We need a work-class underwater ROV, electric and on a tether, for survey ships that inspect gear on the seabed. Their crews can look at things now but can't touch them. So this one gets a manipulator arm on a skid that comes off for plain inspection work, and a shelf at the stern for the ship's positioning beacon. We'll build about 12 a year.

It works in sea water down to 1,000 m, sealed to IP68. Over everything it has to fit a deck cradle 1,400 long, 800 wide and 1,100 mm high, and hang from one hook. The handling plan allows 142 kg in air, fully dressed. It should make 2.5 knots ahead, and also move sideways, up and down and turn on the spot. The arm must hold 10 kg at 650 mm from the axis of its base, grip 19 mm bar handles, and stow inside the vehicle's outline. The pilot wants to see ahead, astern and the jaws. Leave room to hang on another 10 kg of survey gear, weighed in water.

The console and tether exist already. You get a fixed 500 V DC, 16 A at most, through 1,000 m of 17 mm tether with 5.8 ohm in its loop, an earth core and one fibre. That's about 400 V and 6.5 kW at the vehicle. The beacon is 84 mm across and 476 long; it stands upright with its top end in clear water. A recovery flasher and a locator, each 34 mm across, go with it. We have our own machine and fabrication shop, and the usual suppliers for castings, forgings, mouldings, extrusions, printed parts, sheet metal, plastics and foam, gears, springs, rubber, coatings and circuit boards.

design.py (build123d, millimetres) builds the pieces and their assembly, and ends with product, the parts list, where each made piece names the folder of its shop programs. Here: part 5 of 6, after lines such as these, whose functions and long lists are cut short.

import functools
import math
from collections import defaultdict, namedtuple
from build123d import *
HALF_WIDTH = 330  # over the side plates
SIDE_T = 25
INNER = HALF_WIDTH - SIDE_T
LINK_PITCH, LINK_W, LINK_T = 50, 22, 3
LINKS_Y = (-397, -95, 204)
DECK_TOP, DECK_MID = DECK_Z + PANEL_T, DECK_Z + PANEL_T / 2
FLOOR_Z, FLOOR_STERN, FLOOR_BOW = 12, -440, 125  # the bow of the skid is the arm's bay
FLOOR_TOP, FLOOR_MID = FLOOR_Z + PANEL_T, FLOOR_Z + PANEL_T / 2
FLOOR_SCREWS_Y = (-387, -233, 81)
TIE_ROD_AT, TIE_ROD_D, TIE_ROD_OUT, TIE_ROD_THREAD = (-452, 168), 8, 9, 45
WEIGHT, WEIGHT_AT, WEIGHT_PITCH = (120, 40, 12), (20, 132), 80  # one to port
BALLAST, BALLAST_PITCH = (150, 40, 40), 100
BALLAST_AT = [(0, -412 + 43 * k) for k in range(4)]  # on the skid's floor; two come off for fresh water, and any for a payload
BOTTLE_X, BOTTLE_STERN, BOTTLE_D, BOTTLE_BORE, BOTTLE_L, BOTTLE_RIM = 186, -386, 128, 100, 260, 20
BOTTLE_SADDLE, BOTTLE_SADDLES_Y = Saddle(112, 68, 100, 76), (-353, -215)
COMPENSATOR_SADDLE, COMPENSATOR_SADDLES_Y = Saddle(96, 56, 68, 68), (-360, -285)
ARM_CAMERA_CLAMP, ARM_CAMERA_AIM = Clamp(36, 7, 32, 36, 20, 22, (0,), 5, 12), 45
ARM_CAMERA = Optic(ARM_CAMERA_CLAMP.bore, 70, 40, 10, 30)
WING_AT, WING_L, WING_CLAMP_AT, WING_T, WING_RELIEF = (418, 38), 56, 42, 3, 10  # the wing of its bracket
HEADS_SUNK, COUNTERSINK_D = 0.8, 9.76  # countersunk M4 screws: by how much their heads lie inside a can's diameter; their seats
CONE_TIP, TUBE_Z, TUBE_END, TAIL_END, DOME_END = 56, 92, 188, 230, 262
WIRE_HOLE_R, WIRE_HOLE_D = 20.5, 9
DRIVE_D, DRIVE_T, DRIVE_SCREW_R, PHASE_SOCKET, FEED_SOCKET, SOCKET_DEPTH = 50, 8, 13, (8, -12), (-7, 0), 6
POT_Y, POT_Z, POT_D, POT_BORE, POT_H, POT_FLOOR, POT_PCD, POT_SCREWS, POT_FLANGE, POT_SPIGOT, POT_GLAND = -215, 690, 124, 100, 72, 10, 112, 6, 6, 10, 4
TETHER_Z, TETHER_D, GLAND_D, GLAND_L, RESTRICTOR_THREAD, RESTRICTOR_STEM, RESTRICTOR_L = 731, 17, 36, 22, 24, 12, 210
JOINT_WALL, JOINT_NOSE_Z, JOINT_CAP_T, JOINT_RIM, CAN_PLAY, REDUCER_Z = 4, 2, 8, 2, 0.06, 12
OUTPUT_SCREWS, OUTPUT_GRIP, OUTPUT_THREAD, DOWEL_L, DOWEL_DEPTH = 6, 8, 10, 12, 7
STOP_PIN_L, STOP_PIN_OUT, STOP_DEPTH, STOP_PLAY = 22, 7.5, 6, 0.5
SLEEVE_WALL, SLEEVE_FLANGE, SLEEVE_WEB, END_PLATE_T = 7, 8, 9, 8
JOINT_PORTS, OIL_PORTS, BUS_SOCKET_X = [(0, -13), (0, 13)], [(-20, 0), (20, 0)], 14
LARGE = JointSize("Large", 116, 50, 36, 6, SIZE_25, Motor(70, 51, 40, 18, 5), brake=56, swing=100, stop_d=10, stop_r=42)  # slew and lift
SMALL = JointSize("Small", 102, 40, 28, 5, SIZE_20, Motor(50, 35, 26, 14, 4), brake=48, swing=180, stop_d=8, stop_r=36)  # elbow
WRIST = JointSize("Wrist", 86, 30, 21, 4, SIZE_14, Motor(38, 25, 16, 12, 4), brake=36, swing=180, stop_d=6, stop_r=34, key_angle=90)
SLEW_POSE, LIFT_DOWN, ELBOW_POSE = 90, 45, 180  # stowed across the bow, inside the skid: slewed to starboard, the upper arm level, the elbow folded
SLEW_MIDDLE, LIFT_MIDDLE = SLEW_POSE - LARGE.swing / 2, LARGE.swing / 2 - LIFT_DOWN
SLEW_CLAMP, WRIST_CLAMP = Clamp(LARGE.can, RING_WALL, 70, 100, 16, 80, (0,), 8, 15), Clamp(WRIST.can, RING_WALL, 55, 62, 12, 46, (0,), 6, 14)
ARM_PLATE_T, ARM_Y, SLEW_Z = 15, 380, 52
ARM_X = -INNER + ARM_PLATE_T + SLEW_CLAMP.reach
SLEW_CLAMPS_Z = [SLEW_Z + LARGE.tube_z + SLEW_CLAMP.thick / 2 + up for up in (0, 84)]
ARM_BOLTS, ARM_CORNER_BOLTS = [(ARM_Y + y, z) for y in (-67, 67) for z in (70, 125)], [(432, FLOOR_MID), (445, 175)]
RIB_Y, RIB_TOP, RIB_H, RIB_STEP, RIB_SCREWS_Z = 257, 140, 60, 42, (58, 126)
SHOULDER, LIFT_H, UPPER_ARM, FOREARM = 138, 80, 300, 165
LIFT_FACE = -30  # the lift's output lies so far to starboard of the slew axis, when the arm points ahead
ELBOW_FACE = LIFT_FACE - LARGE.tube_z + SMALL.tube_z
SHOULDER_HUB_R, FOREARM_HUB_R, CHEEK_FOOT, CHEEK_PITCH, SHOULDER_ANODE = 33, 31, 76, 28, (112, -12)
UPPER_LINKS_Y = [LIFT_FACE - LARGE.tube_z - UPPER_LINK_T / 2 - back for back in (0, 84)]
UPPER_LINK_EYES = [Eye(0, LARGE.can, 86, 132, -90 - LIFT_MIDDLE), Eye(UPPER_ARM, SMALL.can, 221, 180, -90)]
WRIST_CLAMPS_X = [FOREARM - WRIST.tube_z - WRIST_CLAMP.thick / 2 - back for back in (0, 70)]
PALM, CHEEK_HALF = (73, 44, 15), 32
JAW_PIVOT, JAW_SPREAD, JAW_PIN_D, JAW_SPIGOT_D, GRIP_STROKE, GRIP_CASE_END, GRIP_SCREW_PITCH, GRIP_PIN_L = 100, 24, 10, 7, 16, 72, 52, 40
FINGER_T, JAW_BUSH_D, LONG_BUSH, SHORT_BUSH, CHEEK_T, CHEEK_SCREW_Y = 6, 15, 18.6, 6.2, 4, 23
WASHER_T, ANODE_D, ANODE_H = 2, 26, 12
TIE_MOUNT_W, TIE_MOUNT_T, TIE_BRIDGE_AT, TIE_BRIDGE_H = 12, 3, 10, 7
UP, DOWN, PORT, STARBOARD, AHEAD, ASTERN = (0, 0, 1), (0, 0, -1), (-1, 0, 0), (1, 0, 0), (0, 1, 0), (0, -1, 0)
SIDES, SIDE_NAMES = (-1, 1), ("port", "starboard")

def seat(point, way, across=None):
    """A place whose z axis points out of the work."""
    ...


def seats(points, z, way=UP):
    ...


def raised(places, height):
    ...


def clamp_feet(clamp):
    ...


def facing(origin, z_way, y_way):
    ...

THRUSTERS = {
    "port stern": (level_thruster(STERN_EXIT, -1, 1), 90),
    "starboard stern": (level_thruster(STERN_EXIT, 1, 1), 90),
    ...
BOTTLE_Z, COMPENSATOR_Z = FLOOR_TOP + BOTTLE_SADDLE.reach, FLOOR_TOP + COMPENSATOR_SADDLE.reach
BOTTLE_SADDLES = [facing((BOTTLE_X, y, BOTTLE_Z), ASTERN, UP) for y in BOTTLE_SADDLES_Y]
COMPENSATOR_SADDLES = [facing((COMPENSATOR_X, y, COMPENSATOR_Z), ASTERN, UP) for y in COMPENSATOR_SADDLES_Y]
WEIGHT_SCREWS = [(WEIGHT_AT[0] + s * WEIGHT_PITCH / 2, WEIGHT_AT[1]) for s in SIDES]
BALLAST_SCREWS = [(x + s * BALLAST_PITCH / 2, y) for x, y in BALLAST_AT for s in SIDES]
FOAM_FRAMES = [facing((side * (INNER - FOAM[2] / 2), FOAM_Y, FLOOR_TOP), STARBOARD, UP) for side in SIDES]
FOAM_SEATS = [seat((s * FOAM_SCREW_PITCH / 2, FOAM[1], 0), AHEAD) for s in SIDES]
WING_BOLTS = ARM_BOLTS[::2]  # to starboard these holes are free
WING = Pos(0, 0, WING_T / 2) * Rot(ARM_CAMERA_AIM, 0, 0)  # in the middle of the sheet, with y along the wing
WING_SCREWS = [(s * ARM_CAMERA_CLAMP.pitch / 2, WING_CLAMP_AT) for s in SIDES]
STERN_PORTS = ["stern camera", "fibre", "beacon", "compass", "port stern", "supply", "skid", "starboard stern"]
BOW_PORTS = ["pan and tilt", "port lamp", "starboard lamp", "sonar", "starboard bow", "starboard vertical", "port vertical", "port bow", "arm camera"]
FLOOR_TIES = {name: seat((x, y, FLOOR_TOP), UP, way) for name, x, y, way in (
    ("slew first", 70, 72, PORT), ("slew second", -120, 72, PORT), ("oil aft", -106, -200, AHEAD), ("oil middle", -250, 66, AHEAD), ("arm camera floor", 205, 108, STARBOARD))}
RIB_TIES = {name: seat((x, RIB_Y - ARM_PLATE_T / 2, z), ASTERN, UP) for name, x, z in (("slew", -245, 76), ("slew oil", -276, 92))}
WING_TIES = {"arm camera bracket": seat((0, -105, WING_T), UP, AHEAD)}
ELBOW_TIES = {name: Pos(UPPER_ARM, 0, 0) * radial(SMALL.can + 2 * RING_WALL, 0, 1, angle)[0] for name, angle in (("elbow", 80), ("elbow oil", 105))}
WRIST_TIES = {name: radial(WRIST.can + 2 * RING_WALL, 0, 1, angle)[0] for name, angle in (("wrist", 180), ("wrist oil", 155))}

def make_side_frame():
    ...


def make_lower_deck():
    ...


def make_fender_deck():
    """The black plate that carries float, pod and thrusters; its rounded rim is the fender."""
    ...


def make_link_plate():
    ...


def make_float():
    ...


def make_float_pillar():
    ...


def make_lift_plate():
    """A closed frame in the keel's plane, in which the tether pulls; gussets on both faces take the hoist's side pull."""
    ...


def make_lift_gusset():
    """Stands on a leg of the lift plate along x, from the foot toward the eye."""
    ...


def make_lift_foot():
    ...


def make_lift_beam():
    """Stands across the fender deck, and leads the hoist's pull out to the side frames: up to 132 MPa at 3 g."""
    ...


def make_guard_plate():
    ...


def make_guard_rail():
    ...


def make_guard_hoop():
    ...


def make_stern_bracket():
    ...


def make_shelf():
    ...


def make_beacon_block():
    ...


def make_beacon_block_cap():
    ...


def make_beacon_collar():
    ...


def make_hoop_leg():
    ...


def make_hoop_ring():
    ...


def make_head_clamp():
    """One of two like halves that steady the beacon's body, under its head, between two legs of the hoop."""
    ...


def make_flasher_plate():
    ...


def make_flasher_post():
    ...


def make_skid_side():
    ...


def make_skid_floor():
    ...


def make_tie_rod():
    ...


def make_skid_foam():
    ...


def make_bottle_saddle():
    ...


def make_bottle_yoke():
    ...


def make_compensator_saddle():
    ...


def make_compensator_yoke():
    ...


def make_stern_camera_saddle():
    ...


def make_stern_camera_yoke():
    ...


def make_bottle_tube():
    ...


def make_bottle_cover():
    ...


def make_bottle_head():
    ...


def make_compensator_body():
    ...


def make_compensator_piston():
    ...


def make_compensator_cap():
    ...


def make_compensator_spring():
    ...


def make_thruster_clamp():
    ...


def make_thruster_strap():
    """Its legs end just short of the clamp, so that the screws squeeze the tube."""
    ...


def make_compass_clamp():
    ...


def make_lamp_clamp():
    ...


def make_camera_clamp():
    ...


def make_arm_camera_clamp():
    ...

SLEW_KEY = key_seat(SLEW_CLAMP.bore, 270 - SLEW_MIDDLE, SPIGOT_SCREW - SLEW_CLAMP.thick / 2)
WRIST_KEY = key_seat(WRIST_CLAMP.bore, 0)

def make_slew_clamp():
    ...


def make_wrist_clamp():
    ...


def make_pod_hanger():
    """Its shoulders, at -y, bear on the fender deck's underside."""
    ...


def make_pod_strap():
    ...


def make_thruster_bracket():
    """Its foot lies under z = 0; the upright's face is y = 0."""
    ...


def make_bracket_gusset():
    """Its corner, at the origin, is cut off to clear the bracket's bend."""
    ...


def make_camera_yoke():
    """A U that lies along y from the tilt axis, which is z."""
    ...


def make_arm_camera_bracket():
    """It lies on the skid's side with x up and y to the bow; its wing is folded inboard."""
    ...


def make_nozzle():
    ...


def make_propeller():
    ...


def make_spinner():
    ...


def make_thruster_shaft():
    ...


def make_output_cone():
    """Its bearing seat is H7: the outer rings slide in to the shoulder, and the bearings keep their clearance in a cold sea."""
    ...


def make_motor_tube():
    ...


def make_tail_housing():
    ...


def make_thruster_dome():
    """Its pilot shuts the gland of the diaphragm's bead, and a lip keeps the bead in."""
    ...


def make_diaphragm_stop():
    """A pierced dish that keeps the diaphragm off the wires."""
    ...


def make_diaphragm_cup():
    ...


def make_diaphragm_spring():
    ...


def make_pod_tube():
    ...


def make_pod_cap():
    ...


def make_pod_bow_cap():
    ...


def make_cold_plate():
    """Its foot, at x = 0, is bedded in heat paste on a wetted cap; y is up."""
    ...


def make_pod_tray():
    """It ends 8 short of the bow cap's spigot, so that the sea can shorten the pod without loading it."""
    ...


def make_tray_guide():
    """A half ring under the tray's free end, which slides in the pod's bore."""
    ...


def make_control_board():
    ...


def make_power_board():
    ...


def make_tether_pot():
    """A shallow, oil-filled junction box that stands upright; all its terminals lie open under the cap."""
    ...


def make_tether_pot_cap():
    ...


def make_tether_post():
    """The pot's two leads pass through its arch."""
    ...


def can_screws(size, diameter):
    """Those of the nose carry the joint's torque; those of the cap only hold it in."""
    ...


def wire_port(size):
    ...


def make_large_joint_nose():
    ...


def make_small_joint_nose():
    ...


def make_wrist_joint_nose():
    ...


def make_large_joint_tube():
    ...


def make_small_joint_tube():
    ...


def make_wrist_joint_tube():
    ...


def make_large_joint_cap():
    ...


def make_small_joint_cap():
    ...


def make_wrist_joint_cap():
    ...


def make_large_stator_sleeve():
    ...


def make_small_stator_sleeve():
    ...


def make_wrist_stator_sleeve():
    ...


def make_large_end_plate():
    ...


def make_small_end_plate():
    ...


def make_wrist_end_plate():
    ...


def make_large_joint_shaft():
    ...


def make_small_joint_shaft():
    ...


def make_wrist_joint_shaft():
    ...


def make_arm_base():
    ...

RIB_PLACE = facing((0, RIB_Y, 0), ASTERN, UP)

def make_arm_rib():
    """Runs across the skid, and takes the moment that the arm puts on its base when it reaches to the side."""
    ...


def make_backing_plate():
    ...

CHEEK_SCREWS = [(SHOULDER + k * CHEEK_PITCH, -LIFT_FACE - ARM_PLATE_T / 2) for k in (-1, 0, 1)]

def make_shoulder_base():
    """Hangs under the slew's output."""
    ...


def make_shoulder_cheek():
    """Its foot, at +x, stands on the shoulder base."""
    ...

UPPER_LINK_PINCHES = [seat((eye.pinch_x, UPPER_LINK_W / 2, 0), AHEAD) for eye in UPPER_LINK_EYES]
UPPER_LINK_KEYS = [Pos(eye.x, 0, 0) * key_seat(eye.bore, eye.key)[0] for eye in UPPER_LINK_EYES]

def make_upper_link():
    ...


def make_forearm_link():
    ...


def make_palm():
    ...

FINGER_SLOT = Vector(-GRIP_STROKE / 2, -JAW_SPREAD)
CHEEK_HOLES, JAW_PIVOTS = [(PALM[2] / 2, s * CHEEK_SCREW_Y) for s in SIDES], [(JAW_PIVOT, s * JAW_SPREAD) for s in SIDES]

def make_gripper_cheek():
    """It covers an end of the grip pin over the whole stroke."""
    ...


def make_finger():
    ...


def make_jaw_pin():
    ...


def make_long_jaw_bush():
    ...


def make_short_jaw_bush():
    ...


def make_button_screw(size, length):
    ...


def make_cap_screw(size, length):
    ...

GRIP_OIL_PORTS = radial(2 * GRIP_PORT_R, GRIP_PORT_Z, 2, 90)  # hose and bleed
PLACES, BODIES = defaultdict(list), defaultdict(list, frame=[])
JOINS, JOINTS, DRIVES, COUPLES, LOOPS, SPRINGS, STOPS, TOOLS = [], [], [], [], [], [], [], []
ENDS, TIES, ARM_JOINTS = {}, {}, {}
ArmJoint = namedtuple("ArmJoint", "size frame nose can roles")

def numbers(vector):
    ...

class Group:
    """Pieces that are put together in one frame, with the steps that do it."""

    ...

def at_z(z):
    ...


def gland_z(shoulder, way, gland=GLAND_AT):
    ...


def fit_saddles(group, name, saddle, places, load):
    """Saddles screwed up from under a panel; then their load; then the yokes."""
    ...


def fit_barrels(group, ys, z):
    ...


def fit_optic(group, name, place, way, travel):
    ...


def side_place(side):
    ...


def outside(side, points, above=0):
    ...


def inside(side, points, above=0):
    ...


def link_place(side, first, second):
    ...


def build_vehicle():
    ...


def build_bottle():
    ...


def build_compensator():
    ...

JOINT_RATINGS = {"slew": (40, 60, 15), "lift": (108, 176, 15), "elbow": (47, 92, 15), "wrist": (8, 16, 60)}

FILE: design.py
def build_joint(name, size, frame, plate, housing, output, plug_turns, hose_turns):
    """An oil-filled rotary joint whose can is on one body and whose output carries a plate of another.
    Its encoder counts the motor's turns without power, and is zeroed once against a stop."""
    def sized(piece):
        return f"{size.name} {piece}"

    spinning = f"{name} rotor"
    rotor = Group(spinning, frame, spinning)
    shaft = rotor.put(sized("joint shaft"))
    magnets = rotor.put(sized("rotor"), at_z(size.stack_z), join=(shaft, "glue"))
    for z, way in ((size.bearing_z, DOWN), (size.plate_z, UP)):
        inner, outer = rotor.put_unit([("Tail bearing inner", spinning), ("Tail bearing outer", housing)], at_z(z), way, 30)
        JOINS.append([inner, shaft, "press"])

    motor = Group(f"{name} motor", frame, housing)
    sleeve = motor.put(sized("stator sleeve"))
    stator = motor.put(sized("stator"), at_z(size.stack_z), join=(sleeve, "glue"))
    motor.put("Wire bush", *wire_port(size), STARBOARD, 20, join=(sleeve, "glue"))
    motor.take(rotor, UP, 60)
    motor.put(sized("end plate"), travel=30, join=(outer, "glue"))  # a slip fit, with medium retaining compound against creep
    motor.fit("Cap screw M3x16", seats(size.plate_screws, size.brake_z))
    generator = motor.put(sized("wave generator"), Location(), DOWN, 20, spinning, (shaft, "press"))  # pressed on with the shaft's tail on the anvil

    cap = Group(f"{name} cap", frame, housing)
    cap.put(sized("joint cap"))
    cap.put(sized("O ring"), gland_z(size.tube_end, -1), DOWN, 10)
    sockets = [(f"{name} {role}", cap.socket(f"{name} {role}", place, "Arm connector"), place, turn) for (role, turn), place in zip(plug_turns.items(), seats(JOINT_PORTS, size.length))]
    for (role, turn), port in zip(hose_turns.items(), seats(OIL_PORTS, size.length)):
        piece, at, out = ("Oil nipple", (0, 0, 16), UP) if turn is None else ("Oil elbow", (12, 0, 11), STARBOARD)
        place = port * Rot(0, 0, turn or 0)
        fitting, = cap.fit(piece, [place], 30)
        cap.end(f"{name} oil {role}", fitting, at, out, "fitting", place=place)

    # The dowels are pressed into the bare reducer, whose output stands on a post inside the empty flexspline, so that its bearing takes no force
    reducer, turned = Group(f"{name} reducer", frame, housing), frame.inverse() * plate * Rot(180, 0, 0)
    flange, _ = reducer.step([reducer.copy(sized("reducer output"), turned, output), reducer.copy(sized("reducer case"), Location())], UP, 60)
    dowels = reducer.fit(sized("dowel"), [turned * place for place in seats(size.dowels, DOWEL_L / 2, DOWN)], DOWEL_L, output)
    JOINS.extend([dowel, flange, "press"] for dowel in dowels)

    joint = Group(f"{name} joint", frame, housing)
    nose = joint.put(sized("joint nose"))
    joint.put(sized("O ring"), gland_z(size.tube_z, 1), UP, 10)
    joint.put(sized("shaft seal"), at_z(JOINT_NOSE_Z + 0.5), DOWN, 12, join=(nose, "press"))
    joint.take(reducer, UP, 60)
    joint.take(motor, UP, 30)
    joint.fit(sized("reducer screw"), seats(size.bolt_holes, size.sleeve_z + SLEEVE_FLANGE), 80)
    brake, hub = joint.put_unit([(sized("brake"), housing), (sized("brake hub"), spinning)], at_z(size.brake_z), UP, 20)
    JOINS.append([hub, shaft, "glue"])  # retaining compound
    joint.put("Encoder magnet", at_z(size.servo_z - 3.5), UP, 10, spinning, (shaft, "glue"))
    servo = joint.put(sized("servo drive"), at_z(size.servo_z))
    joint.fit("Cap screw M3x30", seats(size.brake_screws, size.servo_z + DRIVE_T))
    joint.end(f"{name} winding", stator, (size.motor.outside / 2 - 2, 0, size.wire_z), STARBOARD, row=AHEAD, pitch=1.4)
    joint.end(f"{name} drive out", servo, (size.socket_r, 0, size.servo_z), DOWN, "Nano-Fit 1x3", AHEAD, pitch=2.5, amps=8, fitted_in_place=True)
    joint.end(f"{name} brake", brake, (size.brake / 2, 0, size.brake_z + 5), (0.6, 0.8, 0), row=UP, place=Rot(0, 0, 145))
    joint.end(f"{name} brake out", servo, (-size.socket_r, 0, size.servo_z), DOWN, "JST PH 2", AHEAD, pitch=2)
    for role, side in zip(plug_turns, SIDES):
        joint.end(f"{name} drive {role}let", servo, (side * BUS_SOCKET_X, 0, size.servo_z + DRIVE_T), UP, "Nano-Fit 2x2", AHEAD, pitch=2.5, keyed="in parallel: either serves")
    can = joint.put(sized("joint tube"), travel=120)
    front, rear = can_screws(size, size.can - HEADS_SUNK)
    joint.fit("Countersunk screw M4x10", front)
    joint.take(cap, UP, 30)
    joint.fit("Countersunk screw M4x10", rear)
    for socket in sockets:
        joint.plug(*socket)

    joint.hinge(spinning, housing, spinning, (0, 0, size.plate_z))
    COUPLES.append({"follows": spinning, "drive": name, "ratio": -size.reducer.ratio, "between": [generator, flange], "unit": True})
    DRIVES.append({"joint": name, "by": [stator, magnets], **dict(zip(("rated", "peak", "speed"), JOINT_RATINGS[name])), "brake": True})
    ARM_JOINTS[name] = ArmJoint(size, frame, nose, can, list(plug_turns))
    return joint


SHOULDER_FRAME = Pos(ARM_X, ARM_Y, SLEW_Z) * Rot(0, 0, 90 - SLEW_POSE)  # x along the reach, y to port
UPPER_ARM_FRAME = SHOULDER_FRAME * Pos(SHOULDER, 0, LIFT_H)
FOREARM_FRAME = UPPER_ARM_FRAME * Pos(UPPER_ARM, ELBOW_FACE + ARM_PLATE_T + WRIST_CLAMP.reach, 0) * Rot(0, ELBOW_POSE, 0)
HAND_FRAME = FOREARM_FRAME * Pos(FOREARM, 0, 0)
PLATES = {  # the plate that lies on each joint's output
    "slew": SHOULDER_FRAME * seat((0, 0, 0), DOWN, STARBOARD),
    "lift": UPPER_ARM_FRAME * seat((0, LIFT_FACE, 0), AHEAD, DOWN),
    "elbow": FOREARM_FRAME * seat((0, -ARM_PLATE_T - WRIST_CLAMP.reach, 0), AHEAD, STARBOARD),
    "wrist": HAND_FRAME * seat((0, 0, 0), STARBOARD, AHEAD),
}
RANGES = {"slew": [-LARGE.swing, 0], "lift": [-LIFT_DOWN, LARGE.swing - LIFT_DOWN], "elbow": [0, SMALL.swing], "wrist": [-WRIST.swing / 2, WRIST.swing / 2]}
# The controller unfolds the arm only once it is slewed out of its bay and raised
SLEWED_OUT = {"slew": -SLEW_POSE}
RAISED = SLEWED_OUT | {"lift": RANGES["lift"][1]}
REACHING = SLEWED_OUT | {"lift": 30, "elbow": 120}


def build_plate(name, piece, body):
    """The plate for that joint's output, with its stop pin."""
    plate, size = Group(f"{name} plate", PLATES[name], body), ARM_JOINTS[name].size
    face = plate.put(piece)
    pin = plate.put(f"{size.name} stop pin", Pos(size.stop_r, 0, -STOP_PIN_OUT), DOWN, 20, join=(face, "press"))
    STOPS.extend({"joint": name, "at": at, "between": [pin, ARM_JOINTS[name].nose]} for at in RANGES[name])
    return plate


def screw_to_output(group, name, body):
    size = ARM_JOINTS[name].size
    Group(name, PLATES[name], body, group.steps).fit(f"Cap screw M{size.screw}x16", seats(size.output_holes, OUTPUT_GRIP), 30)


def build_gripper(arm):
    hand = Group("hand", HAND_FRAME, "hand", arm.steps)
    along = HAND_FRAME.inverse() * PLATES["wrist"]
    hand.hinge("wrist", "forearm", "hand", axis=PORT, range=RANGES["wrist"], after=REACHING)
    hand.take(build_plate("wrist", "Palm", "hand"), STARBOARD, 20)
    screw_to_output(hand, "wrist", "hand")
    case, rod = hand.put_unit([("Grip actuator", "hand"), ("Grip rod", "grip rod")], along * at_z(PALM[2]), STARBOARD, 20)
    hand.fit("Button screw M5x16", [along * place for place in seats([(s * GRIP_SCREW_PITCH / 2, 0) for s in SIDES], PALM[2] + 5)])
    hand.end("grip", case, (PALM[2] + 30, 0, 20), UP)
    JOINTS.append({"name": "grip", "type": "slide", "on": "hand", "moves": "grip rod", "at": hand.point((GRIP_CASE_END, 0, 0)), "axis": hand.way(STARBOARD), "range": [0, GRIP_STROKE],
                   "after": REACHING})
    DRIVES.append({"joint": "grip", "by": [case, rod], "rated": 2000, "peak": 2500, "speed": 4, "brake": True})  # no brake here: the screw locks
    gap = PALM[1] / 2
    jaws = Group("jaws", HAND_FRAME, "hand")
    jaws.put("Gripper cheek", at_z(-gap - CHEEK_T))
    # Each stack from the lower cheek up: one finger on the port pin meshes between two on the starboard pin
    stacks = {1: ["Long jaw bush", "middle finger", "Long jaw bush"], -1: ["Short jaw bush", "lower finger", "Long jaw bush", "upper finger", "Short jaw bush"]}
    drive_at = (JAW_PIVOT + FINGER_SLOT.X, 0)
    layers = []
    for side, stack in stacks.items():
        pivot = (JAW_PIVOT, side * JAW_SPREAD)
        jaws.put("Jaw pin", Pos(*pivot, 0), UP, 50)
        jaws.bolt("Button screw M4x12", seats([pivot], -gap - CHEEK_T, DOWN))
        heights = [{"Long jaw bush": LONG_BUSH, "Short jaw bush": SHORT_BUSH}.get(item, FINGER_T) for item in stack]
        play = (2 * gap - sum(heights)) / (len(stack) + 1)
        layers += [(-gap + sum(heights[:k]) + (k + 1) * play, side, pivot, item) for k, item in enumerate(stack)]
    for z, side, pivot, item in sorted(layers):
        if "bush" in item:
            jaws.put(item, Pos(*pivot, z), UP, 55)
            continue
        place = Pos(*pivot, z + FINGER_T / 2) * Rot(90 - side * 90, 0, 0)
        jaws.put("Finger", place, UP, 55, item)
        hand.hinge(item, "hand", item, place.position, (0, 0, side), range=[0, 2 * math.degrees(math.atan(GRIP_STROKE / 2 / JAW_SPREAD))])
        LOOPS.append({"between": [item, "grip rod"], "type": "slot", "at": hand.point((*drive_at, place.position.Z)), "axis": hand.way(UP), "along": hand.way(FINGER_SLOT.normalized(), place)})
    hand.take(jaws, STARBOARD, 120)
    hand.fit("Button screw M6x12", seats(CHEEK_HOLES, -gap - CHEEK_T, DOWN))
    hand.put("Grip pin", Pos(*drive_at, -GRIP_PIN_L / 2), UP, 50, "grip rod", (rod, "press"))  # the cheeks shut it in
    hand.put("Gripper cheek", at_z(gap), UP, 20)
    hand.fit("Button screw M6x12", seats(CHEEK_HOLES, gap + CHEEK_T))
    hand.bolt("Button screw M4x12", seats(JAW_PIVOTS, gap + CHEEK_T))
    feed, bleed = (along * at_z(PALM[2]) * port for port in GRIP_OIL_PORTS)
    nipple, = hand.fit("Oil nipple", [feed], 30)
    hand.end("grip oil in", nipple, (0, 0, 16), UP, "fitting", place=feed)
    hand.fit("Oil plug", [bleed], 30)  # bleeds the arm's whole oil line
    TOOLS.append({"on": "Palm-1", "at": hand.point((JAW_PIVOT + 40, 0, 0)), "payload_kg": 10})

def build_arm():
    slew = build_joint("slew", LARGE, Pos(ARM_X, ARM_Y, SLEW_Z) * Rot(0, 0, 90 - SLEW_MIDDLE), PLATES["slew"], "frame", "shoulder", {"out": -85, "in": -165}, {"in": 215, "out": -75})
    lift_frame, elbow_frame = (UPPER_ARM_FRAME * facing((eye.x, y, 0), ASTERN, UP) * Rot(0, 0, eye.key) for eye, y in zip(UPPER_LINK_EYES, (LIFT_FACE, ELBOW_FACE)))
    lift = build_joint("lift", LARGE, lift_frame, PLATES["lift"], "upper arm", "shoulder", {"in": -120, "out": 95}, {"in": -120, "out": 95})
    elbow = build_joint("elbow", SMALL, elbow_frame, PLATES["elbow"], "upper arm", "forearm", {"in": -90, "out": 170}, {"out": 195, "in": -90})
    wrist = build_joint("wrist", WRIST, HAND_FRAME * seat((0, 0, 0), PORT, AHEAD), PLATES["wrist"], "forearm", "hand", {"out": -90, "in": None}, {"in": None, "out": -90})

    upper = Group("upper arm", UPPER_ARM_FRAME, "upper arm")
    upper.hinge("lift", "shoulder", "upper arm", (0, LIFT_FACE, 0), ASTERN, range=RANGES["lift"], after=SLEWED_OUT)
    upper.hinge("elbow", "upper arm", "forearm", (UPPER_ARM, ELBOW_FACE, 0), ASTERN, range=RANGES["elbow"], after=RAISED)
    upper.take(lift)
    link_places = [facing((0, y, 0), ASTERN, UP) for y in UPPER_LINKS_Y]
    links = [upper.put("Upper link", place, ASTERN, 180) for place in link_places]
    upper.take(elbow, AHEAD, 180)
    upper.fit("Key screw", [link_places[0] * key for key in UPPER_LINK_KEYS], 15)
    JOINS.extend([link, ARM_JOINTS[name].can, "clamp"] for link in links for name in ("lift", "elbow"))
    upper.fit("Button screw M6x40", [place * pinch for place in link_places for pinch in UPPER_LINK_PINCHES])
    upper.tie_mounts(ELBOW_TIES, link_places[1], screw_length=8)

    shoulder = build_plate("slew", "Shoulder base", "shoulder")
    shoulder.take(build_plate("lift", "Shoulder cheek", "shoulder"), DOWN)
    shoulder.fit("Cap screw M8x20", seats(CHEEK_SCREWS, ARM_PLATE_T - 8.5), 30)
    shoulder.put("Anode", Pos(*SHOULDER_ANODE, ARM_PLATE_T))
    shoulder.fit("Button screw M6x25", seats([SHOULDER_ANODE], ARM_PLATE_T + ANODE_H))
    upper.take(shoulder, AHEAD)
    screw_to_output(upper, "lift", "shoulder")

    forearm = Group("forearm", FOREARM_FRAME, "forearm", build_plate("elbow", "Forearm link", "forearm").steps)
    wrist_places = [facing((x, 0, 0), STARBOARD, AHEAD) for x in WRIST_CLAMPS_X]
    wrist_clamps = fit_clamps(forearm, "Wrist clamp", WRIST_CLAMP, wrist_places, AHEAD)
    forearm.tie_mounts(WRIST_TIES, wrist_places[1], screw_length=8)
    upper.take(forearm, AHEAD)
    screw_to_output(upper, "elbow", "forearm")
    reach = Group("reach", FOREARM_FRAME, "forearm", upper.steps)
    reach.take(wrist, STARBOARD, 200)
    lock_can(reach, "wrist", WRIST_CLAMP, wrist_clamps, wrist_places, WRIST_KEY)
    build_gripper(upper)

    arm = Group("arm")
    arm.hinge("slew", "frame", "shoulder", (ARM_X, ARM_Y, SLEW_Z), DOWN, range=RANGES["slew"])
    arm.put("Arm base", Plane.YZ.offset(-INNER).location)
    arm.put("Arm rib", RIB_PLACE, STARBOARD)
    arm.fit("Cap screw M8x20", outside(-1, [(RIB_Y, z) for z in RIB_SCREWS_Z], -SIDE_T - 8.5), 30)
    arm.tie_mounts(RIB_TIES)
    slew_places = [facing((ARM_X, ARM_Y, z), UP, ASTERN) for z in SLEW_CLAMPS_Z]
    slew_clamps = fit_clamps(arm, "Slew clamp", SLEW_CLAMP, slew_places, STARBOARD, 90)
    arm.take(slew, DOWN, 240)
    lock_can(arm, "slew", SLEW_CLAMP, slew_clamps, slew_places, SLEW_KEY)
    arm.take(upper, path=[(0, 0, -STOP_PIN_OUT - 1), (0, 400, 0)])
    screw_to_output(arm, "slew", "shoulder")
    return arm


def fit_clamps(group, piece, sizes, places, way, turn=0):
    """Clamps screwed to a plate from behind."""
    clamps = [group.put(piece, place, way) for place in places]
    feet = [place * Rot(0, 0, turn) * foot for place in places for foot in clamp_feet(sizes)]
    group.fit(f"Cap screw M{sizes.screw}x20", raised(feet, ARM_PLATE_T - sizes.screw - 0.5), 30)
    return clamps


def lock_can(group, name, sizes, clamps, places, key):
    """The key screw of the first clamp sets the joint's angle; then both clamps are pinched."""
    group.fit("Key screw", [places[0] * place for place in key], 15)
    for clamp, place in zip(clamps, places):
        group.pinch(clamp, sizes, place, ARM_JOINTS[name].can)


def build_arm_camera():
    mount = Group("arm camera", seat((INNER, *WING_AT), PORT, UP))
    mount.put("Arm camera bracket")
    mount.tie_mounts(WING_TIES, screw_length=6, washers=True)
    wing = Group("wing", mount.frame * WING, steps=mount.steps)
    height = WING_T / 2 + ARM_CAMERA_CLAMP.reach
    place, lens = facing((0, WING_CLAMP_AT, height), ASTERN, UP), facing((0, WING_CLAMP_AT + ARM_CAMERA.length / 2, height), AHEAD, UP)
    clamp = wing.put("Arm camera clamp", place)
    wing.fit("Button screw M5x14", seats(WING_SCREWS, -WING_T / 2, DOWN))
    camera = fit_optic(wing, "Arm camera", lens, AHEAD, 80)
    wing.pinch(clamp, ARM_CAMERA_CLAMP, place, camera)
    wing.end("arm camera", camera, (0, 0, -ARM_CAMERA.length), DOWN, place=lens)
    return mount


def build_skid():
    skid = Group("skid")
    skid.put("Skid floor", at_z(FLOOR_Z))
    fit_barrels(skid, FLOOR_SCREWS_Y, FLOOR_MID)
    skid.tie_mounts(FLOOR_TIES)
    fit_saddles(skid, "Bottle", BOTTLE_SADDLE, BOTTLE_SADDLES, lambda: skid.take(build_bottle()) or "Bottle tube-1")
    fit_saddles(skid, "Compensator", COMPENSATOR_SADDLE, COMPENSATOR_SADDLES, lambda: skid.take(build_compensator()) or "Compensator body-1")
    skid.fit("Ballast block", seats(BALLAST_AT, FLOOR_TOP), 160)
    skid.bolt("Button screw M8x60", seats(BALLAST_SCREWS, FLOOR_TOP + BALLAST[2]))
    for frame in FOAM_FRAMES:
        skid.put("Skid foam", frame, UP, 160)
        skid.fit("Large washer", [frame * place for place in FOAM_SEATS], 10)
        skid.fit("Cap screw M8x140", raised([frame * place for place in FOAM_SEATS], WASHER_T))
    for side, name in zip(SIDES, SIDE_NAMES):
        runner = Group(f"{name} runner")
        runner.put("Skid side", side_place(side))
        if side < 0:
            runner.fit("Trim weight", inside(side, [WEIGHT_AT]), 30)
            runner.bolt("Button screw M8x60", outside(side, WEIGHT_SCREWS))
            runner.bolt("Lock nut", inside(side, WEIGHT_SCREWS, WEIGHT[2]), 30)
        skid.take(runner, (side, 0, 0))
        skid.bolt("Button screw M8x60", outside(side, [(y, FLOOR_MID) for y in FLOOR_SCREWS_Y]))
        if side < 0:
            rod = Group("tie rod")
            rod.put("Tie rod", seat((0, *TIE_ROD_AT), STARBOARD))
            rod.fit("Thin nut", inside(-1, [TIE_ROD_AT]) + inside(1, [TIE_ROD_AT]), 45)
            skid.take(rod, STARBOARD, 60)
        skid.bolt("Dome nut", outside(side, [TIE_ROD_AT]), 15)
    skid.take(build_arm(), AHEAD, 340)
    skid.bolt("Button screw M8x40", outside(-1, [(RIB_Y, FLOOR_MID), *ARM_CORNER_BOLTS]) + outside(1, [(RIB_Y, FLOOR_MID)]))
    skid.put("Backing plate", Plane.YZ.offset(-HALF_WIDTH - LINK_T).location, PORT)
    skid.fit("Button screw M8x40", outside(-1, ARM_BOLTS, LINK_T))
    skid.take(build_arm_camera(), AHEAD, 220)
    skid.bolt("Button screw M8x40", outside(1, WING_BOLTS))
    skid.fit("Lock nut", inside(1, WING_BOLTS, WING_T), 14, then=[(0, 200, 0)])
    return skid


@functools.cache
def build_order():
    rov = build_skid()
    rov.take(build_vehicle(), path=[(0, 0, 20), (0, -250, 0), (0, 0, 250)])
    for side in SIDES:
        lower = [(y, DECK_MID - LINK_PITCH) for y in LINKS_Y]
        rov.fit("Link plate", [link_place(side, (y, DECK_MID), (y, 0)) for y in LINKS_Y], 30)
        rov.fit("Button screw M8x60", outside(side, [(y, DECK_MID) for y in LINKS_Y], LINK_T))
        rov.fit("Button screw M8x40", outside(side, lower, LINK_T))
        rov.bolt("Lock nut", inside(side, lower[:1]), 45, then=[(0, 0, 17), (0, -800, 0)])
        for y, z in lower[1:]:  # these nuts go in by the skid's bow window
            rov.bolt("Lock nut", inside(side, [(y, z)]), 24, then=[(0, 150 - y, 0), (0, 0, -60), (side * 120, 0, 0)])
    return rov.steps


# ======== Wiring
# +400V  The surface console gives a fixed 500 V. At 16 A, the 5.8 ohm of 1,000 m of tether leave 407 V, and all that hangs on this rail bears 600 V.
#        The processor scales the six thrust commands so that the drives draw 14.4 A at most, and the converters keep 1.6 A. 40 uF and a chopper, on at 540 V, take what the propellers give back.
#        The console's stop button, its 20 A trip and its insulation monitor each open its contactor, and so cut every drive.
#        The power board fuses the rail to six thruster drives (2.3 A each, 3.7 A peak, fuses 5 A), to two converters (0.8 A each, fuses 1.6 A)
#        and to the chopper (4 A, fuse 6.3 A). Should the chopper fail, each drive lets its propeller coast above 580 V.
# PE     is a core of the tether and of each 400 V lead. It ends under a screw of its own in pot, pod, bottle and each thruster, and goes on from the
#        drive's base to each stator's core. Tubes and caps are bonded by their screws, which meet bare metal in both: a masked thread in one, and in the other a countersink
#        or a toothed washer's seat that is cut after anodising and sealed with jointing paste. The power board takes it from the tray through its standoffs.
# +24V   from the pod's converter, 6.5 A. The control board fuses it to each lamp (1.7 A), to pan, tilt and bow cameras (1.5 A), to the multiplexer,
#        and to each outboard instrument by itself.
# +48V   from the bottle's converter, limited to 6 A. It runs from servo drive to servo drive, and on to the grip; each drive has its encoder and 48 V brake output.
# CAN    has three islands: the processor's; the thrusters', on 0V, behind an isolated transceiver; and the arm's, on ARM_0V, behind the bottle's repeater.
# RS-485 goes to sonar, compass, beacon and camera head, each by a pair and a 60 V proof transceiver of its own. The head's pair serves pan and tilt, and through
#        the slip rings zoom and focus. Four video channels and the commands share the tether's fibre.

Core = namedtuple("Core", "pin net colour amps")


def rail(plus, minus, amps, pins=(1, 2)):
    return [Core(pins[0], plus, "red", amps), Core(pins[1], minus, "black", amps)]


def signals(first_pin, *nets):
    return [Core(first_pin + k, net, colour, 0.05) for k, (net, colour) in enumerate(zip(nets, ("white", "green", "yellow", "brown", "blue", "grey", "orange", "violet")))]


def serial_pair(name):
    return f"{name.upper()}_485A", f"{name.upper()}_485B"


def phases(amps):
    return [Core(k, net, colour, amps) for k, (net, colour) in enumerate(zip("UVW", ("brown", "black", "grey")), 1)]


ARM_BUS = rail("+48V", "ARM_0V", 4) + signals(3, "ARM_CANH", "ARM_CANL")
EARTH = Core(7, "PE", "green-yellow", 0)
TAIL, LONG_TAIL = 200, 270  # the bow cap lies 130 off the tube while its tails are plugged, 50 inside the mouth
# The boards' sockets: reference and pins
POWER_SOCKETS = {
    "supply": ("J1", rail("+400V", "0V", 16)),
    **{name: (f"J{k}", [*rail(f"HV{k}", "0V", 0.8 if name == "skid" else 2.3, (1, 3)), *signals(4, "CANH", "CANL"), EARTH]) for k, name in enumerate([*THRUSTERS, "skid"], 2)},
    "converter": ("J9", rail("HV9", "0V", 0.8, (1, 3))),
    "bus": ("J10", signals(1, "CANH", "CANL", "0V")),
    "chopper": ("J11", rail("HV11", "0V", 4, (1, 4))),
}
CONTROL_SOCKETS = {
    "converter": ("J1", rail("+24V", "GND", 6.5)),
    "port lamp": ("J2", rail("PORT_LAMP", "PORT_DIM", 1.7)),
    "starboard lamp": ("J3", rail("STARBOARD_LAMP", "STARBOARD_DIM", 1.7)),
    "pan and tilt": ("J4", rail("CAMERAS", "GND", 1.5) + signals(3, *serial_pair("head"), "VIDEO1", "GND", "VIDEO2", "GND")),
    **{name: (f"J{k}", rail(name.upper(), "GND", 0.2) + signals(3, *serial_pair(name))) for k, name in enumerate(("sonar", "compass", "beacon"), 5)},
    "stern camera": ("J8", rail("STERN_CAMERA", "GND", 0.45) + signals(3, "VIDEO3", "GND")),
    "multiplexer": ("J9", rail("MULTIPLEXER", "GND", 0.25) + signals(3, "TX", "RX", "VIDEO1", "GND", "VIDEO2", "GND", "VIDEO3", "GND", "VIDEO4", "GND")),
    "depth sensor": ("J10", rail("+5V", "GND", 0.01) + signals(3, "DEPTH")),
    "leak probe": ("J11", signals(1, "LEAK", "GND")),
    "bus": ("J12", signals(1, "CANH", "CANL", "0V")),
    "arm camera": ("J14", rail("ARM_CAMERA", "GND", 0.25) + signals(3, "VIDEO4", "GND")),
}
LEAD_CORES = {name: cores for name, (_, cores) in (POWER_SOCKETS | CONTROL_SOCKETS).items()} | {"supply": [*POWER_SOCKETS["supply"][1], EARTH]}


def tie(name, diameter):
    mount, place = TIES[name]
    return {"tie": mount, "at": numbers((place * Pos(TIE_BRIDGE_AT, 0, TIE_BRIDGE_H + diameter / 2 + 0.2)).position), "along": numbers(place.x_axis.direction)}


def harness(name, first, branches, after, diameter=0, **run):
    """Runs from one end to one or more others. A branch is an end and its way, which holds free lengths, points, and the names of ties."""
    ends = {key: ENDS[end] if isinstance(end, str) else end for key, end in zip("abcd", [first, *(last for last, _ in branches)])}
    holds = {stop: tie(stop, diameter) for _, way in branches for stop in way if isinstance(stop, str)}
    runs = [{"via": ["a", *(list(stop) if isinstance(stop, tuple) else stop for stop in way), key], **run} for key, (_, way) in zip("bcd", branches)]
    return {"name": name, **({"after": after} if after else {}), "ends": ends, "holds": holds, "runs": runs}


def wires(name, first, after, *branches, **run):
    """Single wires inside a housing. A branch is an end, its cores, their size and their way."""
    def pin(end, cores, core):
        return list(dict.fromkeys(other.pin for other in cores)).index(core.pin) + 1 if isinstance(end, str) else core.pin

    every = sorted(core for _, cores, _, _ in branches for core in cores)
    listed = [[core.net, f"a.{pin(first, every, core)}", f"{key}.{pin(last, cores, core)}", f"{'AWG26' if 0 < core.amps < 0.1 else size} PTFE 600 V {core.colour}", core.amps]
              for key, (last, cores, size, _) in zip("bcd", branches) for core in cores]
    return harness(name, first, [(last, way) for last, _, _, way in branches], after, **run) | {"wires": listed}


def lead(name, first, last, kind, diameter, cores, way, after=None):
    """A moulded lead, fibre or hose. Data cores are twisted pairs."""
    listed = {"cores": [[core.net, str(k), str(k), core.colour, core.amps] for k, core in enumerate(cores, 1)]} if cores else {}
    return harness(name, first, [(last, way)], after, diameter) | {"cables": [{"kind": kind, "d": diameter, "from": "a", "to": "b", **listed}]}


def on_side(side, way):
    """A way that is given for starboard, on either side."""
    return [(side * stop[0], *stop[1:]) if isinstance(stop, tuple) else stop for stop in way]


def in_frame(frame, way):
    return [tuple((frame * Pos(*stop)).position) if isinstance(stop, tuple) else stop for stop in way]


def coil(radius, z0, z1, start, turn):
    """Points of a helix about z, from one angle through a turn, both in degrees."""
    count = round(abs(turn) / 45)
    angles = [math.radians(start + turn * k / count) for k in range(count + 1)]
    return [(radius * math.cos(angle), radius * math.sin(angle), z0 + (z1 - z0) * k / count) for k, angle in enumerate(angles)]


def pod_wiring():
    def power(name, **more):
        return {"board": "Power board-1", "ref": POWER_SOCKETS[name][0], "keyed": "marker sleeves", **more}, POWER_SOCKETS[name][1]

    def control(name, **more):
        return {"board": "Control board-1", "ref": CONTROL_SOCKETS[name][0], "keyed": "marker sleeves", **more}, CONTROL_SOCKETS[name][1]
    # A connector's tails get their housing once it is screwed into the cap
    yield wires("supply tail", "pod supply inside", "@tray", (*power("supply", fitted_in_place=True), "AWG12", [230, (-22, -125, 400), (-14, -40, 396)]),
                ("pod earth", [EARTH], "AWG12", [165, (-36, -174, 425), (-46, -168, 460), (-26, -165, 492)]))
    for port in STERN_PORTS + BOW_PORTS:
        end = f"pod {port} inside"
        if port in POWER_SOCKETS and port != "supply":
            yield wires(f"{port} tail", end, "@tray", (*power(port, fitted_in_place=True), "AWG20", [TAIL]), cover="twisted")
        if port in CONTROL_SOCKETS:
            yield wires(f"{port} tail", end, "@tray", (*control(port, fitted_in_place=True), "AWG22", [TAIL if port in BOW_PORTS else LONG_TAIL]), cover="twisted")
    for name, way in (("multiplexer", [80]), ("depth sensor", [TAIL, (15, 186, 445), (30, 192, 465), (15, 130, 505)]),
                      ("leak probe", [295, (25, -140, 394), (64, -70, 425), (73, -20, 460), (66, 15, 488)])):
        yield wires(f"{name} wires", name, "@tray", (*control(name, fitted_in_place=name == "depth sensor"), "AWG24", way))
    yield wires("bow cap earth wire", "tray earth", "@tray", ("bow cap earth", [EARTH], "AWG16", [220, (-63, 95, 472), (-61, 130, 490), (-55, 182, 492), (-32, 200, 491)]))
    yield wires("converter feed", "pod converter in", "@tray", (*power("converter"), "AWG20", [225]))
    yield wires("chopper feed", "chopper", "@tray", (*power("chopper"), "AWG20", [275, (-35, -128, 488), (-45, -122, 460), (-40, -80, 432)]))
    yield wires("24 V feed", "pod converter out", "@tray", (*control("converter"), "AWG16", [355, (45, -128, 430), (56, -120, 462), (58, -40, 482), (58, 90, 490)]))
    yield wires("CAN link", control("bus")[0], "@tray", (*power("bus"), "AWG26", [140, (-66, 85, 486), (-73, 75, 460), (-66, 65, 434)]), cover="twisted")
    yield lead("fibre tail", "multiplexer fibre", "pod fibre inside", "yellow fibre", 2, None, [136, (20, -116, 483), (20, -160, 501)], "@tray")


def vehicle_wiring():
    # Only the last metre of the tether is drawn
    yield lead("tether", "tether", {"by": "open", "at": [56, -900, 15], "out": [0.55, 0.45, 0.7]}, "yellow tether cable 3x6 with one optical core and an aramid braid", TETHER_D,
               LEAD_CORES["supply"], [1005, (24, -560, 728), (59, -650, 684), (110, -720, 609), (156, -765, 519), (183, -795, 395), (184, -815, 295), (161, -835, 174), (115, -860, 89)])
    pot, block = Pos(0, POT_Y, POT_Z), ENDS["terminals in"]["on"]
    yield wires("tether cores", "tether cores", block, ("terminals in", LEAD_CORES["supply"], "6 mm2", in_frame(pot, [110, (4, -5, 52), (5, 18, 58)])))
    yield wires("pot tail", "supply inside", block, ("terminals out", LEAD_CORES["supply"], "AWG12", in_frame(pot, [70, (-10, 4, 42)])))
    yield wires("pot earth wire", "terminals earth", block, ("pot earth", [EARTH], "2.5 mm2", in_frame(pot, [75, (-26, 14, 38), (-36, -5, 20)])))
    yield lead("tether fibre", "tether fibre", "fibre inside", "yellow fibre", 0.9, None, in_frame(pot, [510, *coil(43, 52, 60, -30, 690), (36, -14, 45)]), block)  # G.657, good for 10 mm radius
    # Tied to the fender deck, these two are too short to reach the stern propellers
    yield lead("supply lead", "supply", "pod supply", "3x4 cable", 11, LEAD_CORES["supply"], [110, (-14, -240, 604), "supply", 265, (-11, -343, 550), (-6, -345, 480), (-14, -322, 422)])
    yield lead("fibre lead", "fibre", "pod fibre", "orange fibre", 4, None, [114, (16, -240, 602), "fibre", 151, (14, -338, 550)])
    for name, (frame, roll) in THRUSTERS.items():
        tail, (*feed, earth) = frame * Rot(0, 0, roll) * at_z(TUBE_END), LEAD_CORES[name]
        yield wires(f"{name} phases", f"{name} winding", f"@{name} tail", (f"{name} drive out", [*phases(3), EARTH], "AWG22", in_frame(tail, [75, (WIRE_HOLE_R, 0, 0), (20, -5, 14), (15, -11, 26)])))
        yield wires(f"{name} drive feed", f"{name} inside", ENDS[name]["on"], (f"{name} drive in", feed, "AWG20", in_frame(tail, [40, (2, 0, 26)])),
                    (f"{name} earth", [earth], "AWG20", in_frame(tail, [55, (10, 12, 19), (-3, 18, 17)])))
    # From tie to tie, these leads and the beacon's are too short to reach a propeller
    looped = [350, (122, 120, 440), (60, 100, 300), "port lamp inner", 320, (30, -50, 242), (105, -112, 240), "lamp loop",
              375, (310, -98, 259), (364, -45, 265), (330, 5, 280), (282, 45, 252), "port lamp outer", 145, (268, 142, 284)]
    direct = [332, (130, 126, 460), (112, 155, 350), (108, 197, 270), "starboard lamp deck", 230, (205, 175, 248), (250, 135, 295)]
    for side, word, instrument, to_lamp in zip(SIDES, SIDE_NAMES, ("compass", "stern camera"), (looped, direct)):
        stern, bow, vertical, lamp = (f"{word} {station}" for station in ("stern", "bow", "vertical", "lamp"))
        for name, kind, diameter, way in (
            (stern, "dark green 5x0.75 screened cable", 7.5, [330, (52, -318, 398), (64, -270, 358), stern, 335, (125, -125, 360), (205, -150, 315), (250, -205, 315)]),
            (bow, "5x0.75 screened cable", 7.5, [265, (44, 340, 445), (50, 415, 485), bow, 210, (205, 435, 497), (208, 390, 452)]),
            (vertical, "5x0.75 screened cable", 7.5, [135, (75, 232, 378), vertical, 155, (98, 82, 408)]),
            (lamp, "2x0.75 cable", 7, [165, (100, 240, 505), lamp, *to_lamp]),
            (instrument, "4x0.34 screened cable", 6, [305, (46, -328, 440), (58, -338, 300), instrument, 250 - 5 * side, (170, -278, 243), (205, -235, 262), (244, -255, 288)]),
        ):
            yield lead(f"{name} lead", f"pod {name}", name, kind, diameter, LEAD_CORES[name], on_side(side, way))
    yield lead("beacon lead", "pod beacon", "beacon", "4x0.5 cable", 9, CONTROL_SOCKETS["beacon"][1],
               [335, (-26, -326, 465), (-26, -336, 290), "beacon middle", 119, (-42, -432, 240), "beacon inner", 106, "beacon outer",
                470, (-274, -480, 235), (-278, -520, 216), (-241, -560, 190), (-188, -590, 223), (-165, -600, 302)])
    yield lead("sonar lead", "pod sonar", "sonar", "4x0.34 screened cable", 6, CONTROL_SOCKETS["sonar"][1], [465, (35, 325, 495), (0, 345, 580), (0, 348, 740), (0, 315, 797)])
    yield lead("pan and tilt lead", "pod pan and tilt", "pan and tilt", "8x0.34 screened cable", 7.5, CONTROL_SOCKETS["pan and tilt"][1],
               [365, (-92, 245, 425), (-92, 208, 345), (-42, 178, 260), "pan and tilt", 73])
    for camera, kind, diameter, length, pairs in (("Zoom camera", "6x0.14 screened cable", 5, 97, ("VIDEO1", "GND", *serial_pair("head"))),
                                                  ("Night camera", "4x0.14 screened cable", 4.2, 95, ("VIDEO2", "GND"))):
        yield lead(f"{camera} lead", camera, f"{camera} outlet", kind, diameter, rail("CAMERAS", "GND", 0.2) + signals(3, *pairs), [length])
    yield lead("arm camera lead", "pod arm camera", "arm camera", "4x0.34 screened cable", 6, LEAD_CORES["arm camera"],
               [380, (92, 245, 425), (92, 215, 345), (45, 190, 258), "arm camera deck", 375, (55, 55, 215), (105, 70, 100), "arm camera floor",
                262, (280, 155, 42), "arm camera bracket", 82])
    yield lead("skid lead", "pod skid", "skid", "red 5x0.75 screened cable", 7.5, LEAD_CORES["skid"],
               [255, (20, -320, 370), (22, -305, 280), "skid", 450, (62, -160, 215), (85, -90, 168), (135, 5, 140), (200, -10, 118)])


def arm_wiring():
    head, (*feed, earth) = facing((BOTTLE_X, BOTTLE_STERN + BOTTLE_L, BOTTLE_Z), AHEAD, UP), LEAD_CORES["skid"]
    round_plate = [135, (32, 18, -40), (40, -5, -75), (37, -24, -92)]
    yield wires("bottle feed", "skid inside", "@bottle cold plate", ("bottle converter in", feed[:2], "AWG20", in_frame(head, on_side(-1, round_plate))),
                ("repeater in", feed[1:], "AWG22", [70]), ("bottle earth", [earth], "AWG20", in_frame(head, [60, (-6, 34, -46)])))
    yield wires("bottle outlet", "arm feed inside", "@bottle cold plate", ("bottle converter out", ARM_BUS[:2], "AWG20", in_frame(head, round_plate)),
                ("repeater out", rail("+48V", "ARM_0V", 0.1) + ARM_BUS[2:], "AWG22", [70]))
    yield wires("bottle probe wires", "bottle probe", "@bottle cold plate",
                ("repeater probe", signals(1, "BOTTLE_LEAK", "ARM_0V"), "AWG26", in_frame(head, [310, (0, -44, -120), (0, -10, -162), (0, 24, -130)])))
    for name, gauge, amps, brake_lead in (("slew", "AWG20", 6.3, 29), ("lift", "AWG20", 6.3, 29), ("elbow", "AWG22", 4.4, 24), ("wrist", "AWG22", 2, 20)):
        (size, frame, _, _, roles), servo = ARM_JOINTS[name], ENDS[f"{name} drive out"]["on"]
        up_the_sleeve = in_frame(frame, [39, (size.sleeve / 2 + 2, 0, size.wire_z), (size.sleeve / 2 + 6, 0, size.plate_z + 3), (size.sleeve / 2 + 1, 0, size.brake_z + 2)])
        yield wires(f"{name} phases", f"{name} winding", servo, (f"{name} drive out", phases(amps), gauge, up_the_sleeve))
        yield wires(f"{name} brake wires", f"{name} brake", servo, (f"{name} brake out", rail("BRAKE", "ARM_0V", 0.2), "AWG26", [brake_lead]))
        for role, turn in zip(roles, (0, 180)):  # plugged with the cap held off; the slack coils up inside it
            slack = in_frame(frame * at_z(size.servo_z + DRIVE_T) * Rot(0, 0, turn), [76, (10, -12, 17), (18, 2, 18), (6, 17, 14), (-9, 10, 14)])
            yield wires(f"{name} bus {role}", f"{name} {role} inside", servo, (f"{name} drive {role}let", ARM_BUS, "AWG20", slack))
    leads = {
        ("arm feed", "slew in"): [252, (165, 0, 95), (135, 62, 52), "slew first", 192, "slew second", 258, (-205, 105, 42), (-240, 190, 42), "slew", 245, (-252, 262, 180), (-258, 320, 238)],
        ("slew out", "lift in"): [420, (-160, 315, 228), (-170, 255, 175), (-178, 180, 170), (-150, 152, 168)],
        ("lift out", "elbow in"): [245],
        ("elbow out", "wrist in"): [84, "elbow", 375, (226, 375, 228), (255, 440, 232), (286, 432, 175)],
        ("wrist out", "grip"): [105, "wrist", 240, (80, 412, 45), (25, 412, 45)],
    }
    hoses = {  # one line keeps the four joints and the grip at the compensator's pressure
        ("compensator", "slew"): [280, (-112, -405, 75), (-98, -350, 52), "oil aft", 320, (-175, -65, 42), "oil middle", 204, (-272, 190, 48), "slew oil", 215, (-268, 258, 185), (-240, 305, 226)],
        ("slew oil out", "lift"): [420, (-145, 345, 215), (-160, 270, 180), (-165, 200, 185), (-135, 170, 185)],
        ("lift oil out", "elbow"): [290],
        ("elbow oil out", "wrist"): [74, "elbow oil", 310, (208, 365, 212), (250, 396, 195), (258, 394, 150)],
        ("wrist oil out", "grip"): [105, "wrist oil", 250, (80, 436, 42), (15, 420, 36)],
    }
    for (first, last), way in leads.items():
        yield lead(f"{last} lead", first, last, "4x0.5 robot cable", 5.6, ARM_BUS, way)
    for (first, last), way in hoses.items():
        yield lead(f"{last} oil hose", first, f"{last} oil in", "black PU hose 6x4", 6, None, way)


def build_harnesses():
    return [*pod_wiring(), *vehicle_wiring(), *arm_wiring()]


def copies(name, part):
    return [place * part for place in PLACES[name]]


if __name__ == "__main__":
    order = build_order()
    assembly = Compound(children=[
        *copies("Side frame", make_side_frame()),  # Side frame
        *copies("Lower deck", make_lower_deck()),  # Lower deck
        *copies("Stern bracket", make_stern_bracket()),  # Stern bracket
        *copies("Shelf", make_shelf()),  # Shelf
        *copies("Skid side", make_skid_side()),  # Skid side
        *copies("Skid floor", make_skid_floor()),  # Skid floor
        *copies("Bottle saddle", make_bottle_saddle()),  # Bottle saddle
        *copies("Stern camera saddle", make_stern_camera_saddle()),  # Stern camera saddle
        *copies("Flasher plate", make_flasher_plate()),  # Flasher plate
        *copies("Fender deck", make_fender_deck()),  # Fender deck
        *copies("Beacon block", make_beacon_block()),  # Beacon block
        *copies("Beacon block cap", make_beacon_block_cap()),  # Beacon block cap
        *copies("Compensator saddle", make_compensator_saddle()),  # Compensator saddle
        *copies("Pod hanger", make_pod_hanger()),  # Pod hanger
        *copies("Pod strap", make_pod_strap()),  # Pod strap
        *copies("Head clamp", make_head_clamp()),  # Head clamp
        *copies("Bottle yoke", make_bottle_yoke()),  # Bottle yoke
        *copies("Compensator yoke", make_compensator_yoke()),  # Compensator yoke
        *copies("Stern camera yoke", make_stern_camera_yoke()),  # Stern camera yoke
        *copies("Float", make_float()),  # Float
        *copies("Beacon collar", make_beacon_collar()),  # Beacon collar
        *copies("Skid foam", make_skid_foam()),  # Skid foam
        *copies("Thruster clamp", make_thruster_clamp()),  # Thruster clamp
        *copies("Thruster strap", make_thruster_strap()),  # Thruster strap
        *copies("Compass clamp", make_compass_clamp()),  # Compass clamp
        *copies("Camera clamp", make_camera_clamp()),  # Camera clamp
        *copies("Arm camera clamp", make_arm_camera_clamp()),  # Arm camera clamp
        *copies("Thruster dome", make_thruster_dome()),  # Thruster dome
        *copies("Compensator body", make_compensator_body()),  # Compensator body
        *copies("Compensator piston", make_compensator_piston()),  # Compensator piston
        *copies("Compensator cap", make_compensator_cap()),  # Compensator cap
        *copies("Lamp clamp", make_lamp_clamp()),  # Lamp clamp
        *copies("Diaphragm cup", make_diaphragm_cup()),  # Diaphragm cup
        *copies("Diaphragm stop", make_diaphragm_stop()),  # Diaphragm stop
        *copies("Tray guide", make_tray_guide()),  # Tray guide
        *copies("Long jaw bush", make_long_jaw_bush()),  # Long jaw bush
        *copies("Short jaw bush", make_short_jaw_bush()),  # Short jaw bush
        *copies("Nozzle", make_nozzle()),  # Nozzle
        *copies("Propeller", make_propeller()),  # Propeller
        *copies("Link plate", make_link_plate()),  # Link plate
        *copies("Lift plate", make_lift_plate()),  # Lift plate
        *copies("Lift foot", make_lift_foot()),  # Lift foot
        *copies("Lift gusset", make_lift_gusset()),  # Lift gusset
        *copies("Guard plate", make_guard_plate()),  # Guard plate
        *copies("Guard rail", make_guard_rail()),  # Guard rail
        *copies("Guard hoop", make_guard_hoop()),  # Guard hoop
        *copies("Hoop leg", make_hoop_leg()),  # Hoop leg
        *copies("Hoop ring", make_hoop_ring()),  # Hoop ring
        *copies("Flasher post", make_flasher_post()),  # Flasher post
        *copies("Tie rod", make_tie_rod()),  # Tie rod
        *copies("Camera yoke", make_camera_yoke()),  # Camera yoke
        *copies("Arm camera bracket", make_arm_camera_bracket()),  # Arm camera bracket
        *copies("Spinner", make_spinner()),  # Spinner
        *copies("Thruster shaft", make_thruster_shaft()),  # Thruster shaft
        *copies("Large joint shaft", make_large_joint_shaft()),  # Large joint shaft
        *copies("Small joint shaft", make_small_joint_shaft()),  # Small joint shaft
        *copies("Wrist joint shaft", make_wrist_joint_shaft()),  # Wrist joint shaft
        *copies("Backing plate", make_backing_plate()),  # Backing plate
        *copies("Finger", make_finger()),  # Finger
        *copies("Gripper cheek", make_gripper_cheek()),  # Gripper cheek
        *copies("Compensator spring", make_compensator_spring()),  # Compensator spring
        *copies("Diaphragm spring", make_diaphragm_spring()),  # Diaphragm spring
        *copies("Jaw pin", make_jaw_pin()),  # Jaw pin
        *copies("Float pillar", make_float_pillar()),  # Float pillar
        *copies("Lift beam", make_lift_beam()),  # Lift beam
        *copies("Bottle tube", make_bottle_tube()),  # Bottle tube
        *copies("Bottle cover", make_bottle_cover()),  # Bottle cover

        *copies("Bottle head", make_bottle_head()),  # Bottle head
        *copies("Output cone", make_output_cone()),  # Output cone
        *copies("Motor tube", make_motor_tube()),  # Motor tube
        *copies("Tail housing", make_tail_housing()),  # Tail housing
        *copies("Tether pot", make_tether_pot()),  # Tether pot
        *copies("Tether pot cap", make_tether_pot_cap()),  # Tether pot cap
        *copies("Tether post", make_tether_post()),  # Tether post
        *copies("Large joint nose", make_large_joint_nose()),  # Large joint nose
        *copies("Small joint nose", make_small_joint_nose()),  # Small joint nose
        *copies("Wrist joint nose", make_wrist_joint_nose()),  # Wrist joint nose
        *copies("Large joint tube", make_large_joint_tube()),  # Large joint tube
        *copies("Small joint tube", make_small_joint_tube()),  # Small joint tube
        *copies("Wrist joint tube", make_wrist_joint_tube()),  # Wrist joint tube
        *copies("Large joint cap", make_large_joint_cap()),  # Large joint cap
        *copies("Small joint cap", make_small_joint_cap()),  # Small joint cap
        *copies("Wrist joint cap", make_wrist_joint_cap()),  # Wrist joint cap
        *copies("Slew clamp", make_slew_clamp()),  # Slew clamp
        *copies("Wrist clamp", make_wrist_clamp()),  # Wrist clamp
        *copies("Arm base", make_arm_base()),  # Arm base
        *copies("Arm rib", make_arm_rib()),  # Arm rib
        *copies("Shoulder base", make_shoulder_base()),  # Shoulder base
        *copies("Shoulder cheek", make_shoulder_cheek()),  # Shoulder cheek
        *copies("Upper link", make_upper_link()),  # Upper link
        *copies("Forearm link", make_forearm_link()),  # Forearm link
        *copies("Palm", make_palm()),  # Palm
        *copies("Pod tube", make_pod_tube()),  # Pod tube
        *copies("Pod cap", make_pod_cap()),  # Pod cap
        *copies("Pod bow cap", make_pod_bow_cap()),  # Pod bow cap
        *copies("Cold plate", make_cold_plate()),  # Cold plate
        *copies("Large stator sleeve", make_large_stator_sleeve()),  # Large stator sleeve
        *copies("Small stator sleeve", make_small_stator_sleeve()),  # Small stator sleeve
        *copies("Wrist stator sleeve", make_wrist_stator_sleeve()),  # Wrist stator sleeve
        *copies("Large end plate", make_large_end_plate()),  # Large end plate
        *copies("Small end plate", make_small_end_plate()),  # Small end plate
        *copies("Wrist end plate", make_wrist_end_plate()),  # Wrist end plate
        *copies("Thruster bracket", make_thruster_bracket()),  # Thruster bracket
        *copies("Bracket gusset", make_bracket_gusset()),  # Bracket gusset
        *copies("Pod tray", make_pod_tray()),  # Pod tray
        *copies("Control board", make_control_board()),  # Control board
        *copies("Power board", make_power_board()),  # Power board
        *copies("Button screw M3x6", make_button_screw(3, 6)),  # Button screw M3x6
        *copies("Button screw M4x6", make_button_screw(4, 6)),  # Button screw M4x6
        *copies("Button screw M4x8", make_button_screw(4, 8)),  # Button screw M4x8
        *copies("Button screw M4x12", make_button_screw(4, 12)),  # Button screw M4x12
        *copies("Button screw M4x16", make_button_screw(4, 16)),  # Button screw M4x16
        *copies("Button screw M4x20", make_button_screw(4, 20)),  # Button screw M4x20
        *copies("Button screw M5x8", make_button_screw(5, 8)),  # Button screw M5x8
        *copies("Button screw M5x14", make_button_screw(5, 14)),  # Button screw M5x14
        *copies("Button screw M5x16", make_button_screw(5, 16)),  # Button screw M5x16
        *copies("Button screw M5x25", make_button_screw(5, 25)),  # Button screw M5x25
        *copies("Button screw M5x35", make_button_screw(5, 35)),  # Button screw M5x35
        *copies("Button screw M5x40", make_button_screw(5, 40)),  # Button screw M5x40
        *copies("Button screw M6x10", make_button_screw(6, 10)),  # Button screw M6x10
        *copies("Button screw M6x12", make_button_screw(6, 12)),  # Button screw M6x12
        *copies("Button screw M6x20", make_button_screw(6, 20)),  # Button screw M6x20
        *copies("Button screw M6x25", make_button_screw(6, 25)),  # Button screw M6x25
        *copies("Button screw M6x30", make_button_screw(6, 30)),  # Button screw M6x30
        *copies("Button screw M6x35", make_button_screw(6, 35)),  # Button screw M6x35
        *copies("Button screw M6x40", make_button_screw(6, 40)),  # Button screw M6x40
        *copies("Button screw M6x50", make_button_screw(6, 50)),  # Button screw M6x50
        *copies("Button screw M6x60", make_button_screw(6, 60)),  # Button screw M6x60
        *copies("Button screw M8x30", make_button_screw(8, 30)),  # Button screw M8x30
        *copies("Button screw M8x40", make_button_screw(8, 40)),  # Button screw M8x40
        *copies("Button screw M8x60", make_button_screw(8, 60)),  # Button screw M8x60
        *copies("Button screw M10x20", make_button_screw(10, 20)),  # Button screw M10x20
        *copies("Button screw M10x60", make_button_screw(10, 60)),  # Button screw M10x60
        *copies("Cap screw M3x12", make_cap_screw(3, 12)),  # Cap screw M3x12
        *copies("Cap screw M3x16", make_cap_screw(3, 16)),  # Cap screw M3x16
        *copies("Cap screw M3x20", make_cap_screw(3, 20)),  # Cap screw M3x20
        *copies("Cap screw M3x30", make_cap_screw(3, 30)),  # Cap screw M3x30
        *copies("Cap screw M4x16", make_cap_screw(4, 16)),  # Cap screw M4x16
        *copies("Cap screw M5x16", make_cap_screw(5, 16)),  # Cap screw M5x16
        *copies("Cap screw M5x20", make_cap_screw(5, 20)),  # Cap screw M5x20
        *copies("Cap screw M5x70", make_cap_screw(5, 70)),  # Cap screw M5x70
        *copies("Cap screw M6x16", make_cap_screw(6, 16)),  # Cap screw M6x16
